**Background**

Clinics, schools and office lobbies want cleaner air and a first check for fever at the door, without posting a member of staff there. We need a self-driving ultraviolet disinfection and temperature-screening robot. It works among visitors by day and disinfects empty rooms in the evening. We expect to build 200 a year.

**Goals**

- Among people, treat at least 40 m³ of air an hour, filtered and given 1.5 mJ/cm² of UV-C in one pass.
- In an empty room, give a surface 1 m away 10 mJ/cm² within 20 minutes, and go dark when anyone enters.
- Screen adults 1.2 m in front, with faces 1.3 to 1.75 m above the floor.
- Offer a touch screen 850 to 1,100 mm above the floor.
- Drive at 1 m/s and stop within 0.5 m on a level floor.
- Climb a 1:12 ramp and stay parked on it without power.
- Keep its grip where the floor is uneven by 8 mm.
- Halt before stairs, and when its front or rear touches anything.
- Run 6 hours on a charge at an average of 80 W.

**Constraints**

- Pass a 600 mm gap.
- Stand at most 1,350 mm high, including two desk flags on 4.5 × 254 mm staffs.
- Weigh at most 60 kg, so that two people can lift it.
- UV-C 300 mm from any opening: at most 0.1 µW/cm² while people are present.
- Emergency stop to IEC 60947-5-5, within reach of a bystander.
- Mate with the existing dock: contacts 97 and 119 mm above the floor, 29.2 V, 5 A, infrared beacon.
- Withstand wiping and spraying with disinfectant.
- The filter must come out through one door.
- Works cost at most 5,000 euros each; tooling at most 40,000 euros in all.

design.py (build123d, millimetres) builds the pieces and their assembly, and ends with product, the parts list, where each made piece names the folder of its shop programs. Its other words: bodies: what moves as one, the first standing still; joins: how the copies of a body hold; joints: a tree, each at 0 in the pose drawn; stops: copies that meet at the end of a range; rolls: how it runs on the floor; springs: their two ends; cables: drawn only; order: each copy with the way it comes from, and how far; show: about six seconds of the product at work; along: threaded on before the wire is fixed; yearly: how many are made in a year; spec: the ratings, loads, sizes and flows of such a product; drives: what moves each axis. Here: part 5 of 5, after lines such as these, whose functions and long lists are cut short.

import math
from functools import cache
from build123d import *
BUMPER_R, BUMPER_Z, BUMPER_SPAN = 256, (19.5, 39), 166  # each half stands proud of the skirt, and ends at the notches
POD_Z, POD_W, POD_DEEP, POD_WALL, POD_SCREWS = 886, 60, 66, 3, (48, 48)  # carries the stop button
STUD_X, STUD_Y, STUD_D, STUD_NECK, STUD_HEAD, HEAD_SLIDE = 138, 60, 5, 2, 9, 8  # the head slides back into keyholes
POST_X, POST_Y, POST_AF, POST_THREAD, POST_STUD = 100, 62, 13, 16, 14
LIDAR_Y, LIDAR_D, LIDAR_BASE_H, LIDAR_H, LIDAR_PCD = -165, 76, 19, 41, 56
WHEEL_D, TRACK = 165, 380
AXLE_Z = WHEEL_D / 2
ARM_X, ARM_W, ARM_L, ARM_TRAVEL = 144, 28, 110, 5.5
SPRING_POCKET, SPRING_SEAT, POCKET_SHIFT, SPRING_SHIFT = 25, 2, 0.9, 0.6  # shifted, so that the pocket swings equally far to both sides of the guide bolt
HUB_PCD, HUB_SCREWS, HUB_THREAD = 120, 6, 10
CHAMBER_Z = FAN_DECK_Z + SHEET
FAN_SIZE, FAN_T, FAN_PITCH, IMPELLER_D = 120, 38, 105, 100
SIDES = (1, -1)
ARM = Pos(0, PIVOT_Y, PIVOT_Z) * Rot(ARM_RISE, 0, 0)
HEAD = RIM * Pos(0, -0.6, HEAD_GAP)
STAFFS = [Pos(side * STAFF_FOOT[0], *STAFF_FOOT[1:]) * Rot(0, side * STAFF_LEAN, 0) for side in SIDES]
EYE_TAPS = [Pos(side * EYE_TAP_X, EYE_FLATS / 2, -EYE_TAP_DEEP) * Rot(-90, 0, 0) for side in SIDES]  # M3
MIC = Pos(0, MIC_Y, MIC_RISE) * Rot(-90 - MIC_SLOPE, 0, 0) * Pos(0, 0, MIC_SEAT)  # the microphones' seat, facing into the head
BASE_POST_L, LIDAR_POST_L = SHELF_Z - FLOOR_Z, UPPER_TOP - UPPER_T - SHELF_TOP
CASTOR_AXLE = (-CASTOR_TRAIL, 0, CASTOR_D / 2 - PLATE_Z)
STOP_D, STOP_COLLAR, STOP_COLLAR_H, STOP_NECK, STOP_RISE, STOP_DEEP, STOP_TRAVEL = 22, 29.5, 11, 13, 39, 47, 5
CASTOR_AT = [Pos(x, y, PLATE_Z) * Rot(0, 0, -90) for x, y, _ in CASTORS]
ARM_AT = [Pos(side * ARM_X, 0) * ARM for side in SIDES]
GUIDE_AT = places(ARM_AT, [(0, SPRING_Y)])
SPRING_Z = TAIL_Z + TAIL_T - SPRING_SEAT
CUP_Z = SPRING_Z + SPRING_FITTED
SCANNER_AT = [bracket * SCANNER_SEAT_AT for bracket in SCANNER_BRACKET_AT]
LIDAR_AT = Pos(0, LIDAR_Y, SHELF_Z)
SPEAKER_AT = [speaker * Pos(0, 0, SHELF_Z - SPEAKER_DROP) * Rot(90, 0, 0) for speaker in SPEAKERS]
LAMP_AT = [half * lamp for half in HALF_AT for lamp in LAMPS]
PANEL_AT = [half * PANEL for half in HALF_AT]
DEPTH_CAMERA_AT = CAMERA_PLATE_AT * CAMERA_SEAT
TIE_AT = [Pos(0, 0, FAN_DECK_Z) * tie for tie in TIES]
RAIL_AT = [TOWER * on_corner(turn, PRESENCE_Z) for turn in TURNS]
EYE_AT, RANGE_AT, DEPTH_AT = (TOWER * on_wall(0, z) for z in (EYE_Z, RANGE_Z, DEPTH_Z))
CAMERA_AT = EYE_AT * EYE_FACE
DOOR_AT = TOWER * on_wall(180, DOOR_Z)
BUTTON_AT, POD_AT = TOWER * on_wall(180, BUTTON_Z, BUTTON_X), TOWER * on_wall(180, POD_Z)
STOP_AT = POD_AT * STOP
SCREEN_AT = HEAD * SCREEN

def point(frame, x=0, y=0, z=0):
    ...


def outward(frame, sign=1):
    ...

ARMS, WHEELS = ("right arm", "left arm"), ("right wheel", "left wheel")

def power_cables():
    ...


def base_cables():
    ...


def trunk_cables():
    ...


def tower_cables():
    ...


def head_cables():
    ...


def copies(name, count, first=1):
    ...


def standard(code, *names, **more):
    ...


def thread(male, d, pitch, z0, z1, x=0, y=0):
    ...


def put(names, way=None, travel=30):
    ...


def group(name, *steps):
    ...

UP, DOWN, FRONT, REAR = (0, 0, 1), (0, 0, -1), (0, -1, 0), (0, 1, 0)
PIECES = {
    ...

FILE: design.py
    **standard("ISO7380 M4x10", "Block screw", "Shelf screw"),
    **standard("ISO7380 M4x12", "Hub screw", "Bar screw", "Skirt post screw"),
    **standard("ISO7380 M5x8", "Castor screw", "Strap screw"),
    **standard("ISO7380 M5x10", "Seat screw", "Pan screw"),
    **standard("ISO7380 M5x16", "Anchor screw"),
    **standard("ISO7380 M6x16", "Base post screw", "Upper plate screw", "Upright screw", "Roof screw"),
    **standard("ISO4762 M4x25", "Deck screw"),
    **standard("ISO4762 M5x35", "Clamp screw"),
    **standard("ISO10642 M3x12", "Insert screw", finish="blackened steel"),
    **standard("ROD M8x125", "Guide bolt"),
    **standard("ISO7040 M8", "Preload nut"),
    **standard("TAPPING 2.2x9.5", "Strip screw"),
    **standard("TAPPING 2.9x9.5", "Pod screw", "Bezel screw"),
    **standard("ISO4762 M2x8", "Lamp screw"),
    **standard("ISO2338 6x10", "Upright dowel"),
    **standard("CLINCH M3", "Door nut", "Speaker nut", "Rail nut", "Scanner nut"),
    **standard("CLINCH M4", "Deck nut", "Hood nut", "Chamber nut", "Computer nut", "Keeper nut", "Angle nut"),
    **standard("STANDOFF M3x6", "Panel standoff"),
    **standard("STANDOFF M3x10", "Screen standoff"),
    **standard("STUD M4x45", "Fan stud"),
    **standard("INSERT M3x4", "Display insert"),
}
PIECES["Base post"]["threads"] = [thread(True, 6, 1, BASE_POST_L + 2, BASE_POST_L + POST_STUD), thread(False, 6, 1, 0, POST_THREAD)]
PIECES["Lidar post"]["threads"] = [thread(False, 6, 1, 0, POST_THREAD), thread(False, 6, 1, LIDAR_POST_L, LIDAR_POST_L - POST_THREAD)]

WELL_NAMES = ["Front right well-1", "Front left well-1", "Right well-1", "Left well-1", "Rear well-1"]
BODIES = {"frame": ["Bottom plate-1"], "lidar": ["Lidar rotor-1"], "fan": ["Fan rotor-1"], "stop button": ["Stop button head-1"]}
JOINTS, STOPS, SPRINGS, DRIVES, JOINS = [], [], [], [], []

for n, side, arm_body, wheel_body in zip((1, 2), SIDES, ARMS, WHEELS):
    BODIES[arm_body] = [f"{name}-{n}" for name in ("Arm", "Axle clamp", "Axle", "Axle grommet", "Lead grommet", "Stator core", "Stator winding", "Stator sensor board", "Brake body", "Cover bearing inner", "Shell bearing inner")] + copies("Brake screw", 3, 3 * n - 2) + copies("Pivot bush", 2, 2 * n - 1) + copies("Clamp screw", 4, 4 * n - 3)
    BODIES[wheel_body] = [f"{name}-{n}" for name in ("Hub shell", "Hub cover", "Rotor magnet ring", "Encoder ring", "Brake rotor", "Cover bearing outer", "Shell bearing outer", "Hub O-ring", "Tyre")] + copies("Brake rotor screw", 3, 3 * n - 2) + copies("Hub screw", HUB_SCREWS, HUB_SCREWS * (n - 1) + 1)
    JOINTS.append({"name": arm_body, "type": "hinge", "on": "frame", "moves": arm_body, "at": point(ARM_AT[n - 1]), "axis": [1, 0, 0], "range": [-ARM_TRAVEL, ARM_TRAVEL]})
    JOINTS.append({"name": wheel_body, "type": "hinge", "on": arm_body, "moves": wheel_body, "at": [side * TRACK / 2, 0, AXLE_Z], "axis": [1, 0, 0]})
    STOPS += [{"joint": arm_body, "at": way * ARM_TRAVEL, "between": [f"Arm-{n}", f"{name}-{n}"]} for way, name in ((1, "Spring cup"), (-1, "Droop buffer"))]
    SPRINGS.append({"copy": f"Spring-{n}", "from": [arm_body, point(GUIDE_AT[n - 1], 0, SPRING_SHIFT, SPRING_Z)], "to": ["frame", point(GUIDE_AT[n - 1], 0, SPRING_SHIFT, CUP_Z)]})
    DRIVES.append({"joint": wheel_body, "by": [f"Stator core-{n}", f"Rotor magnet ring-{n}"], "rated": 4, "peak": 8, "speed": 840, "brake": True})
    JOINS += [[bush_copy, f"Arm-{n}", "press"] for bush_copy in copies("Pivot bush", 2, 2 * n - 1)]
    JOINS += [[f"{a}-{n}", f"{b}-{n}", how] for a, b, how in (("Axle grommet", "Axle", "press"), ("Lead grommet", "Axle", "press"), ("Stator core", "Axle", "press"), ("Stator sensor board", "Stator winding", "glue"), ("Shell bearing outer", "Hub shell", "press"), ("Cover bearing outer", "Hub cover", "press"), ("Rotor magnet ring", "Hub shell", "glue"), ("Encoder ring", "Hub cover", "glue"), ("Tyre", "Hub shell", "press"))]
for n, castor in enumerate(CASTOR_AT, 1):
    BODIES[f"castor {n}"], BODIES[f"castor wheel {n}"] = [f"Castor fork-{n}"], [f"Castor wheel-{n}"]
    JOINTS.append({"name": f"castor {n}", "type": "hinge", "on": "frame", "moves": f"castor {n}", "at": point(castor), "axis": [0, 0, 1]})
    JOINTS.append({"name": f"castor wheel {n}", "type": "hinge", "on": f"castor {n}", "moves": f"castor wheel {n}", "at": point(castor, *CASTOR_AXLE), "axis": [1, 0, 0]})
JOINTS.append({"name": "lidar", "type": "hinge", "on": "frame", "moves": "lidar", "at": point(LIDAR_AT, z=LIDAR_BASE_H), "axis": [0, 0, 1]})
JOINTS.append({"name": "fan", "type": "hinge", "on": "frame", "moves": "fan", "at": [0, 0, CHAMBER_Z + FAN_T / 2], "axis": [0, 0, 1]})
JOINTS.append({"name": "stop button", "type": "slide", "on": "frame", "moves": "stop button", "at": point(STOP_AT, z=STOP_RISE), "axis": outward(STOP_AT, -1), "range": [0, STOP_TRAVEL]})
DRIVES.append({"joint": "lidar", "by": ["Lidar base-1", "Lidar rotor-1"], "rated": 0.01, "peak": 0.02, "speed": 3600})
DRIVES.append({"joint": "fan", "by": ["Fan frame-1", "Fan rotor-1"], "rated": 0.012, "peak": 0.02, "speed": 30000})
for how, host, guests in [
    # Nuts, studs and standoffs are self-clinching: the sheet flows into their groove
    ("press", "Upper plate-1", copies("Deck nut", 5) + copies("Computer nut", 4) + copies("Upright dowel", 4)),
    *[("press", f"Scanner bracket-{n}", copies("Scanner nut", 2, 2 * n - 1) + copies("Scanner nut", 2, 2 * n + 5)) for n in (1, 2, 3)],
    ("press", "Battery tray-1", copies("Keeper nut", 2)),
    ("press", "Head angle-1", copies("Angle nut", 2)),
    ("press", "Fan deck-1", copies("Fan stud", 4)),
    ("press", "Filter tray-1", copies("Hood nut", 2)),
    ("press", "Roof-1", copies("Hood nut", 4, 3)),
    *[("press", f"Speaker bracket-{n}", copies("Speaker nut", 4, 4 * n - 3)) for n in (1, 2)],
    *[("press", f"Chamber half-{n}", copies("Panel standoff", 4, 4 * n - 3) + copies("Chamber nut", 2, 2 * n - 1)) for n in (1, 2)],
    *[("press", f"Corner rail-{n}", copies("Rail nut", 2, 2 * n - 1)) for n in range(1, 5)],
    ("press", "Tower shell-1", copies("Door nut", 6)),
    ("press", "Display plate-1", copies("Screen standoff", 4)),
    ("press", "Head-1", copies("Head insert", 6) + copies("Display insert", 4)),  # knurled, and melted in
    ("snap", "Bottom plate-1", ["Floor bushing-1"]),
    ("snap", "Shelf-1", copies("Cable bushing", 2)),
    ("snap", "Upper plate-1", copies("Cable bushing", 2, 3)),
    ("snap", "Fan deck-1", copies("Deck bushing", 2)),
    ("snap", "Tower shell-1", ["Stop bushing-1"]),
    ("glue", "Charge socket insert-1", ["Charge socket shell-1", "Charge socket pins-1"]),  # moulded and crimped together as sold
    ("glue", "Bottom plate-1", copies("Cable clip", 2) + copies("Floor clip", 4)),
    *[("glue", f"Spring anchor-{n}", [f"Droop buffer-{n}"]) for n in (1, 2)],
    ("glue", "Belly pan-1", copies("Bumper", 2)),
    ("glue", "Upper plate-1", [*copies("Antenna", 2), "Scanner clip-1"]),
    ("glue", "Deck-1", [*WELL_NAMES, "Hood seal-1"]),
    *[("glue", f"Strip window-{n}", [f"Reflector-{n}", f"Strip guard-{n}", f"Strip sealant-{n}"]) for n in range(1, 9)],
    ("glue", "Fan deck-1", ["Door switch-1", "Filter gasket-1"]),
    ("glue", "Chamber half-2", [*copies("Hood plug", 2), "Network coupler-1"]),
    ("glue", "Battery keeper-1", ["Battery pad-1"]),
    ("weld", "Tower shell-1", copies("Corner rail", 4) + copies("Head bracket", 2) + copies("Hood bracket", 2)),
    ("glue", "Tower shell-1", ["Depth frame-1", "Range sensor-1", "Outlet seal-1"]),
    ("glue", "Range sensor-1", ["Range window-1"]),
    ("glue", "Depth frame-1", ["Depth window-1"]),
    ("glue", "Door-1", ["Door magnet-1"]),
    ("glue", "Head-1", ["Trim ring-1", "Fascia-1", "Microphone array-1", *copies("Flag staff", 2)]),
]:
    JOINS += [[guest, host, how] for guest in guests]


OVER_ARM, UNDER_ARM = (outward(ARM, sign) for sign in SIDES)


def wheel_steps(n, side):
    """A hub motor, built on a guide press that keeps the stator off the magnets, clamped to its arm at 2 N m and pinned to the chassis."""
    out, inward = (side, 0, 0), (-side, 0, 0)
    one = lambda *names: [f"{name}-{n}" for name in names]
    return [
        group(f"stator {n}", put(one("Axle")), put(one("Axle grommet"), inward, 15), put(one("Lead grommet"), OVER_ARM, 10), put(one("Stator core", "Stator winding", "Stator sensor board"), out, 55), put(one("Brake body", "Brake rotor"), out, 45), put(copies("Brake screw", 3, 3 * n - 2), inward, 15)),
        group(f"cover {n}", put(one("Hub cover")), put(one("Cover bearing inner", "Cover bearing outer"), out, 20), put(one("Encoder ring"), out, 10), put(one("Hub O-ring"), out, 10)),
        group(f"shell {n}", put(one("Hub shell")), put(one("Shell bearing inner", "Shell bearing outer"), inward, 60), put(one("Rotor magnet ring"), inward, 40), put(one("Tyre"), inward, 50)),
        group(f"motor {n}", put(f"@shell {n}"), put(f"@stator {n}", inward, 60), put(copies("Brake rotor screw", 3, 3 * n - 2), out, 15), put(f"@cover {n}", inward, 60), put(copies("Hub screw", HUB_SCREWS, HUB_SCREWS * (n - 1) + 1), inward, 15)),
        group(f"arm {n}", put(one("Arm")), put(f"Pivot bush-{2 * n - 1}", (1, 0, 0), 12), put(f"Pivot bush-{2 * n}", (-1, 0, 0), 12), put(f"@motor {n}", out, 35), put(one("Axle clamp"), UNDER_ARM, 10), put(copies("Clamp screw", 4, 4 * n - 3), OVER_ARM, 40)),
        put(f"@arm {n}", UP, 200),
        {"put": one("Pivot seat"), "path": [[0, -30, 0], [0, 0, -50]]},
        put(copies("Seat screw", 2, 2 * n - 1), DOWN, 50),
        put(one("Pivot screw"), out, 60),
    ]


def speaker_steps(n):
    way = outward(SPEAKER_AT[n - 1])
    bracket = group(f"speaker bracket {n}", put(f"Speaker bracket-{n}"), put(copies("Speaker nut", 4, 4 * n - 3), [-v for v in way], 10))
    return [bracket, put(f"@speaker bracket {n}", DOWN), put(copies("Hanger screw", 2, 2 * n - 1), DOWN, 10), put([f"Speaker {part}-{n}" for part in ("frame", "magnet", "cone", "terminals")], way, 40), put(copies("Speaker screw", 4, 4 * n - 3), way, 10)]


def chamber_steps(n):
    inside, panel = outward(LAMP_AT[2 * n - 2]), outward(PANEL_AT[n - 1], -1)
    outside, lamps = [-v for v in inside], 2 * n + 7
    lining = [put(f"Side liner-{n}", inside, 8), put(copies("Liner rivet", 6, 6 * n - 5), inside, 12), put(f"End liner-{n}", panel, 8), put(copies("Liner rivet", 6, 6 * n + 7), panel, 12)]
    return group(f"chamber half {n}", put(f"Chamber half-{n}"), put(copies("Chamber nut", 2, 2 * n - 1), DOWN, 10), put(copies("Panel standoff", 4, 4 * n - 3), panel, 15), put(("Blind grommet-1", "Fan grommet-1")[n - 1], panel, 10), put(f"Heat sink-{n}", outside), put(copies("LED pad", 2, lamps), inside), put(copies("LED board", 2, lamps), inside), put(copies("Lamp screw", 4, 4 * n - 3), inside), *lining)


def rail_steps(n):
    rail = group(f"rail {n}", put(f"Corner rail-{n}"), put(copies("Rail nut", 2, 2 * n - 1), outward(RAIL_AT[n - 1]), 10))
    return [rail, put(f"@rail {n}", outward(RAIL_AT[n - 1], -1))]


def corner_steps(n):
    """The strips go in through their slots and are glazed; screws and sensor come from inside."""
    out, back = outward(RAIL_AT[n - 1]), outward(RAIL_AT[n - 1], -1)
    glazing = [*[put(copies(name, 2, 2 * n - 1), out) for name in ("Strip window", "Strip guard")], {"put": copies("Strip sealant", 2, 2 * n - 1), "in_place": "poured"}]
    return [put(copies("LED pad", 2, 2 * n - 1), out), put(copies("LED board", 2, 2 * n - 1), out), put(copies("Reflector", 2, 2 * n - 1), out), put(copies("Strip screw", 4, 4 * n - 3), back, 15), *glazing, put(f"Presence sensor-{n}", back), put(copies("Sensor screw", 2, 2 * n - 1), back, 60)]


def scanner_steps(n):
    out, back = (outward(SCANNER_AT[n - 1], sign) for sign in SIDES)
    nuts = [put(copies("Scanner nut", 2, 2 * n - 1), DOWN, 5), put(copies("Scanner nut", 2, 2 * n + 5), back, 3)]
    return [group(f"scanner {n}", put(f"Scanner bracket-{n}"), *nuts, put(f"Floor scanner-{n}", out), put(copies("Scanner screw", 2, 2 * n - 1), out, 15)), put(f"@scanner {n}", DOWN)]


def into_pod(name, drop):
    """In through the pod's open side, and up onto the stop button's neck."""
    return {"put": [name], "path": [outward(STOP_AT, -drop), outward(POD_AT, -POD_DEEP)]}


OVER_STOP, OVER_EYE = outward(STOP_AT), outward(CAMERA_AT * EYE_TAPS[0])
FRONT_WALL, BEHIND_FRONT, REAR_WALL, BEHIND_REAR = (outward(wall, sign) for wall in (EYE_AT, DOOR_AT) for sign in SIDES)
OVER_FACE, UNDER_FACE, UNDER_HEAD = outward(SCREEN_AT), outward(SCREEN_AT, -1), outward(HEAD, -1)
ORDER = [
    put("Bottom plate-1"),
    put(copies("Spring anchor", 2), UP),
    put(copies("Anchor screw", 4), DOWN, 20),
    put(copies("Droop buffer", 2), OVER_ARM, 10),
    *wheel_steps(1, 1),
    *wheel_steps(2, -1),
    *[put([f"Castor plate-{n}", f"Castor fork-{n}", f"Castor wheel-{n}"], DOWN) for n in range(1, 5)],
    put(copies("Castor screw", 16), DOWN, 12),
    put(copies("Guide bolt", 2), OVER_ARM, 60),
    put(copies("Spring", 2), OVER_ARM, 90),
    put(copies("Spring cup", 2), OVER_ARM, 70),
    put(copies("Preload nut", 2), OVER_ARM),
    put(copies("Cliff sensor", 4) + copies("Floor clip", 4), DOWN),
    put(copies("Cliff screw", 8), DOWN, 15),
    group("battery tray", put("Battery tray-1"), put(copies("Keeper nut", 2), REAR, 10)),
    put("@battery tray", UP),
    put("Battery strap-1", UP, 130),
    put(copies("Strap screw", 4), UP, 15),
    put(["Motor driver-1", "Brake resistor-1", "Floor bushing-1"], UP, 50),
    put(copies("Case screw", 4) + copies("Resistor screw", 4) + copies("Cable clip", 2), UP, 15),
    group(
        "contacts",
        put("Contact block-1"),
        put(copies("Charging bar", 2), REAR),
        put(copies("Bar screw", 4) + copies("Ring lug", 2), FRONT, 15),
        put(copies("Terminal screw", 2), FRONT, 15),
        put([f"Charge socket {part}-1" for part in ("shell", "insert", "pins")], FRONT),
        put(["Charge socket nut-1", "Rear sonar-1", "Dock receiver-1"], REAR),
        put(copies("Barrel nut", 2), FRONT),
    ),
    put("@contacts", UP, 100),
    put(copies("Block screw", 2), UP, 15),
    put(copies("Power board standoff", 5), UP, 15),
    put("Power board-1", UP, 80),
    put(copies("Power board screw", 5), UP, 10),
    put(copies("Base post", 4) + copies("Skirt post", 2), UP),
    put(copies("Base post screw", 4) + copies("Skirt post screw", 2), DOWN, 20),
    group("shelf", put("Shelf-1"), put(copies("Cable bushing", 2), UP, 10), put("Lidar baffle-1", UP), put(copies("Baffle screw", 4), UP, 10), *speaker_steps(1), *speaker_steps(2)),
    put("@shelf", UP, 120),
    put(copies("Shelf screw", 2), UP, 15),
    group("lidar", put("Lidar plate-1"), put(["Lidar base-1", "Lidar rotor-1"], UP), put(copies("Lidar screw", 4), DOWN, 12)),
    {"put": ["@lidar"], "path": [[0, 0, -50], [0, -150, 0]]},
    put(copies("Lidar plate screw", 4), DOWN, 10),
    put(copies("Lidar post", 4), UP, 20),
    group(
        "tower frame",
        put("Upper plate-1"),
        put(copies("Deck nut", 5) + copies("Computer nut", 4) + ["Scanner clip-1"], DOWN, 10),
        put(copies("Cable bushing", 2, 3) + copies("Upright dowel", 4), UP, 10),
        *[step for n in (1, 2, 3) for step in scanner_steps(n)],
        put(copies("Scanner bracket screw", 6), UP, 10),
        put(copies("Upright", 4), UP),
        put(copies("Upright screw", 4), DOWN, 20),
    ),
    put("@tower frame", UP),
    put(copies("Upper plate screw", 4), UP, 20),
    put(["Navigation computer-1", *copies("Antenna", 2)], UP, 50),
    put(copies("Case screw", 4, 5), UP, 15),
    put("Shoulder-1", UP, 560),
    group("deck", put("Deck-1"), put([*WELL_NAMES, "Hood seal-1"], UP, 60)),
    put("@deck", UP, 540),
    put(copies("Deck screw", 5), UP, 60),
    chamber_steps(1),
    chamber_steps(2),
    group("chamber", put("@chamber half 1"), put("@chamber half 2", UP, 380), put(copies("Lap rivet", 3), (1, 0, 0), 12), put(copies("Lap rivet", 3, 4), (-1, 0, 0), 12)),
    group("tray", put("Filter tray-1"), put(copies("Hood nut", 2), BEHIND_REAR, 10)),
    *[group(f"trap {n}", put(f"Light trap-{n}"), put(f"Trap liner-{n}", way), put(copies("Liner rivet", 4, 4 * n + 21), way, 12)) for n, way in ((1, UP), (2, DOWN))],
    group("roof", put("Roof-1"), put(copies("Hood nut", 4, 3), DOWN, 10), put(copies("Trap standoff", 4, 5), DOWN), put(copies("Trap screw", 4, 5), UP, 12), put("@trap 2", DOWN), put(copies("Trap screw", 4, 9), DOWN, 12), put("Outlet duct-1", UP), put(copies("Duct rivet", 4), UP, 12)),
    group("depth camera", put("Camera plate-1"), put("Depth camera-1", outward(DEPTH_CAMERA_AT)), put(copies("Depth camera screw", 2), outward(DEPTH_CAMERA_AT, -1), 10)),
    group(
        "air unit",
        put("Fan deck-1"),
        put(copies("Fan stud", 4) + ["Filter gasket-1"], DOWN, 50),
        put(copies("Deck bushing", 2) + ["Door switch-1"], UP, 10),
        put(["Fan frame-1", "Fan rotor-1"], UP, 50),
        put(copies("Trap standoff", 4), UP, 10),
        put("@trap 1", UP),
        put(copies("Trap screw", 4), UP, 12),
        put("@chamber", UP, 90),
        put("@tray", DOWN),
        put(copies("Tray rivet", 4), DOWN, 12),
        put("@roof", UP, 50),
        put(copies("Chamber screw", 4), UP, 12),
        put("@depth camera", FRONT),
        put(copies("Camera plate screw", 4), FRONT, 10),
        put(["Tower board-1", *copies("Hood plug", 2), "Network coupler-1"], REAR),
        put(copies("Tower board screw", 4), REAR, 10),
        *[put(f"Fan deck {part}-{n}", outward(tie, sign), 8) for n, tie in enumerate(TIE_AT, 1) for part, sign in (("screw", 1), ("nut", -1))],
    ),
    put("@air unit", UP, 460),  # the fan deck's nuts run down the uprights' slots; their screws are tightened after the roof's
    put(copies("Roof screw", 4), UP, 20),
    group("display plate", put("Display plate-1"), put(copies("Screen standoff", 4), OVER_FACE, 15), put("Screen computer-1", UNDER_FACE), put(copies("Screen computer screw", 4), UNDER_FACE, 10)),
    group("head angle", put("Head angle-1"), put(copies("Angle nut", 2), BEHIND_REAR, 5)),
    group(
        "head",
        put("Head-1"),
        put(copies("Head insert", 6), UNDER_HEAD, 12),
        put(copies("Display insert", 4), UNDER_FACE, 10),
        put("Microphone array-1", outward(HEAD * MIC), 10),
        put(["Trim ring-1", "Fascia-1"], OVER_FACE),
        put("Display-1", UNDER_FACE, 70),
        put("@display plate", UNDER_FACE, 70),
        put(copies("Display screw", 4), UNDER_FACE, 10),
        put("@head angle", UNDER_HEAD),
        put(copies("Head stud", 4) + copies("Angle screw", 2), UNDER_HEAD, 12),
    ),
    group("eye", put(["Thermal camera-1", "Colour lens-1", "Thermal lens-1", "Fill lens-1", "Light window-1"]), put("Camera bracket-1", OVER_EYE, 80), put(copies("Tongue screw", 2), OVER_EYE, 10)),
    group("stop", put("Stop pod-1"), put(["Stop button body-1", "Stop button head-1"], OVER_STOP), into_pod("Stop button nut-1", 10), into_pod("Stop button contacts-1", 5)),
    group(
        "hood",
        put("Tower shell-1"),
        *[step for n in range(1, 5) for step in rail_steps(n)],
        put(["Head bracket-1", "Hood bracket-1"], (-1, 0, 0)),
        put(["Head bracket-2", "Hood bracket-2"], (1, 0, 0)),
        put(copies("Door nut", 6) + ["Outlet seal-1"], BEHIND_REAR, 10),
        *[step for n in range(1, 5) for step in corner_steps(n)],
        put("@eye", outward(CAMERA_AT, -1), 50),
        put("Camera bezel-1", outward(CAMERA_AT), 50),
        put("Range sensor-1", BEHIND_FRONT),
        put(["Depth frame-1", "Range window-1"], FRONT_WALL),
        put(copies("Bezel screw", 4), BEHIND_FRONT, 15),
        put("Depth window-1", FRONT_WALL),
        put("Stop bushing-1", REAR_WALL, 10),
        put("@stop", REAR_WALL),
        put(copies("Pod screw", 4), BEHIND_REAR, 15),
        put("Power button-1", REAR_WALL, 40),
        put("Button nut-1", BEHIND_REAR, 40),
    ),
    {"put": ["@hood"], "path": [[0, 1.5, 0], [0, 0, 560]]},  # lowered clear of everything, then drawn forward onto the tray's lip
    put(copies("Hood screw", 2), REAR_WALL, 12),
    put(copies("Hood bracket screw", 4), UP, 12),
    {"put": ["@head"], "path": [outward(HEAD * Rot(90, 0, 0), HEAD_SLIDE), outward(HEAD, 60)]},
    put(copies("Head screw", 2), REAR_WALL, 12),
    put("Filter-1", REAR, 260),
    group("door", put("Door-1"), put("Door magnet-1", BEHIND_REAR, 10)),
    put("@door", REAR_WALL),
    put(copies("Door screw", 6), REAR_WALL, 10),
    put(copies("Pan standoff", 4), DOWN, 12),
    put("Belly pan-1", DOWN, 60),
    put(copies("Pan screw", 4), DOWN, 12),
    put("Bumper-1", FRONT),
    put("Bumper-2", REAR),
    put("Battery-1", FRONT, 400),
    group("keeper", put("Battery keeper-1"), put("Battery pad-1", REAR, 10)),
    put("@keeper", FRONT, 20),
    put(copies("Keeper screw", 2), FRONT, 15),
    put("Front skirt-1", FRONT, 260),
    put("Rear skirt-1", REAR, 260),
    *[step for n, side in zip((1, 2), SIDES) for step in (put(f"Side insert-{n}", (side, 0, 0)), put(copies("Insert screw", 4, 4 * n - 3), (side, 0, 0), 15))],
    *[put([f"Flag staff-{n}", f"Flag finial-{n}", cloth], outward(STAFFS[n - 1]), 60) for n, cloth in ((1, "Right flag-1"), (2, "Left flag-1"))],
]

SWIVELS = lambda angle: {f"castor {n}": angle for n in range(1, 5)}

product = {
    "name": "UV disinfection and temperature-screening robot",
    "yearly": 200,
    "pieces": PIECES,
    "bodies": BODIES,
    "joins": JOINS,
    "joints": JOINTS,
    "stops": STOPS,
    "springs": SPRINGS,
    "drives": DRIVES,
    "rolls": {"along": list(FRONT), "wheels": [[WHEELS[0], "Tyre-1"], [WHEELS[1], "Tyre-2"], *[[f"castor wheel {n}", f"Castor wheel-{n}"] for n in range(1, 5)]]},
    # Rails
    #   BATTERY 25.6 V, 25 Ah, 20 A peak, fuse 25 A: its front socket to the power board, XT60; pulled out, that plug isolates the robot.
    #           Charged at 29.2 V, 5 A from the bars or the socket. Each has its own 7.5 A fuse and diodes, so neither is live from the other.
    #   MAIN    25.6 V, 1.7 A: relay K1 (16 A), held by the power button. It feeds LOGIC (fuse 3 A) and AUX (fuse 3 A).
    #   DRIVE   25.6 V, 18.2 A peak, fuse 20 A: relays K2 and K3 (30 A) in series, one on each channel of the stop button; XT60 to the motor driver.
    #           After a reset on the screen the board's controller tests them: with all open the node between them must be dead, and with the precharge switch on, DRIVE must.
    #           Then K3 closes, the driver charges through that switch and 22 ohm, and K2 closes.
    #           Stop is of category 1: either channel opens the driver's run line at once, it stops within 0.6 s, and the relays' capacitors let them drop after 0.8 to 1.5 s.
    #           Dropped, K3 lays the 100 W brake resistor across the driver.
    #   UV      25.6 V, 3.2 A, fuse 5 A: from DRIVE, right trunk to the tower board, through the door's relay to fan and emitters. Switched in the plus line; 0.75 A fuse for each two boards.
    #   12 V    2.1 A: converter on the power board, right trunk to the floor scanners and to the navigation computer, whose USB gives 5 V, 1 A to lidar and depth camera.
    #   5 V     0.15 A: regulator on the power board, for its controller and the sensors in the base.
    #   AUX     25.6 V, 0.6 A: right trunk to the tower board.
    #   12 V    0.9 A: converter on the tower board, to the screen computer, whose USB gives 5 V, 1.3 A to the head.
    #   GROUND  tied to the frame at one place, a plated screw hole of the tower board.
    # Loads and inputs
    #   Hub motors, 4 A rated and 7.5 A peak each, with Hall sensors and encoder: motor driver, one lead through each axle.
    #   Hub brakes, 0.5 A to open and 0.1 A to hold: the driver's brake outputs, in the same lead. Parked or without power they hold 73 N; a ramp of 7 degrees pulls with 60 N.
    #   To be wheeled by hand, the robot opens them from its screen; dead, it can be pushed through them with 83 N, no higher than 0.34 m above the floor.
    #   The driver ramps at 1 m/s2 and halts at 2 m/s2: 0.43 m from 1.2 m/s with its delay. The robot reverses at 0.2 m/s, and creeps at 0.1 m/s within 0.3 m of anything, for the bumper's 6 mm of travel.
    #   On a ramp, and from before its edge, its map holds it to 0.6 m/s and a halt to 1 m/s2.
    #   Motor driver (CAN) and lidar (USB), left trunk; speakers, both trunks; two antennas: navigation computer.
    #   Depth camera (USB), screen computer (Ethernet) and tower board (RS485), left trunk; power board and, through it, the battery's gauge (RS485), right trunk: navigation computer.
    #   Stop button, right trunk, and power button, left trunk: power board. Stop drops DRIVE and UV.
    #   Both bumpers and four cliff sensors, one lead under the plate; three floor scanners, right trunk; rear sonar and dock receiver: power board, which halts the driver by a lead of its own.
    #   A scanner halts it when the floor, 0.57 m ahead of the castors, reads too far (a stair) or too near (a foot, a rail below the lidar's plane).
    #   The power board senses the dock on the bars; the hand charger's plug bridges the socket's third pin, which holds K3 open.
    #   Both buttons' leads and the Ethernet lead part behind the door; the hood's other leads unplug from the tower board. No two plugs of one board fit each other unless they are wired alike.
    #   Fan, 0.42 A, fuse 1 A, with PWM and tacho: tower board. Among people it runs at 45 m3/h: 0.74 s in the chamber, and 1.8 to 2.6 mJ/cm2. Its full 85 m3/h stirs an empty room.
    #   Four chamber boards, 0.9 A: Q1. Eight corner strips, 1.8 A, only when parked in an empty room: Q2, one lead to each corner. The controller reads both switches back.
    #   Presence sensors: each relay is in series with its corner's two strips, and its signal turns Q2 off.
    #   Door switch: holds the tower board's relay, which carries the current of the fan and of all emitters.
    #   Display, thermal camera, range sensor and microphones: screen computer, leads in the head.
    "cables": [*power_cables(), *base_cables(), *trunk_cables(), *tower_cables(), *head_cables()],
    "order": ORDER,
    "show": [
        {"move": {"roll": 600, "lidar": 1440, "fan": 2160}, "seconds": 2, "steady": True},
        {"light": True, "move": {"lidar": 2520, "fan": 3780}, "seconds": 1.5, "steady": True},
        {"move": {**SWIVELS(180), "lidar": 2880, "fan": 4320}, "seconds": 0.5},
        {"move": {"roll": 0, "lidar": 4320, "fan": 6480}, "seconds": 2, "steady": True},
    ],
    "spec": {"size": [2 * BUMPER_R, 2 * BUMPER_R, None], "grams": 46200, "volts": 25.6, "watts": 80, "run_hours": 6},
}
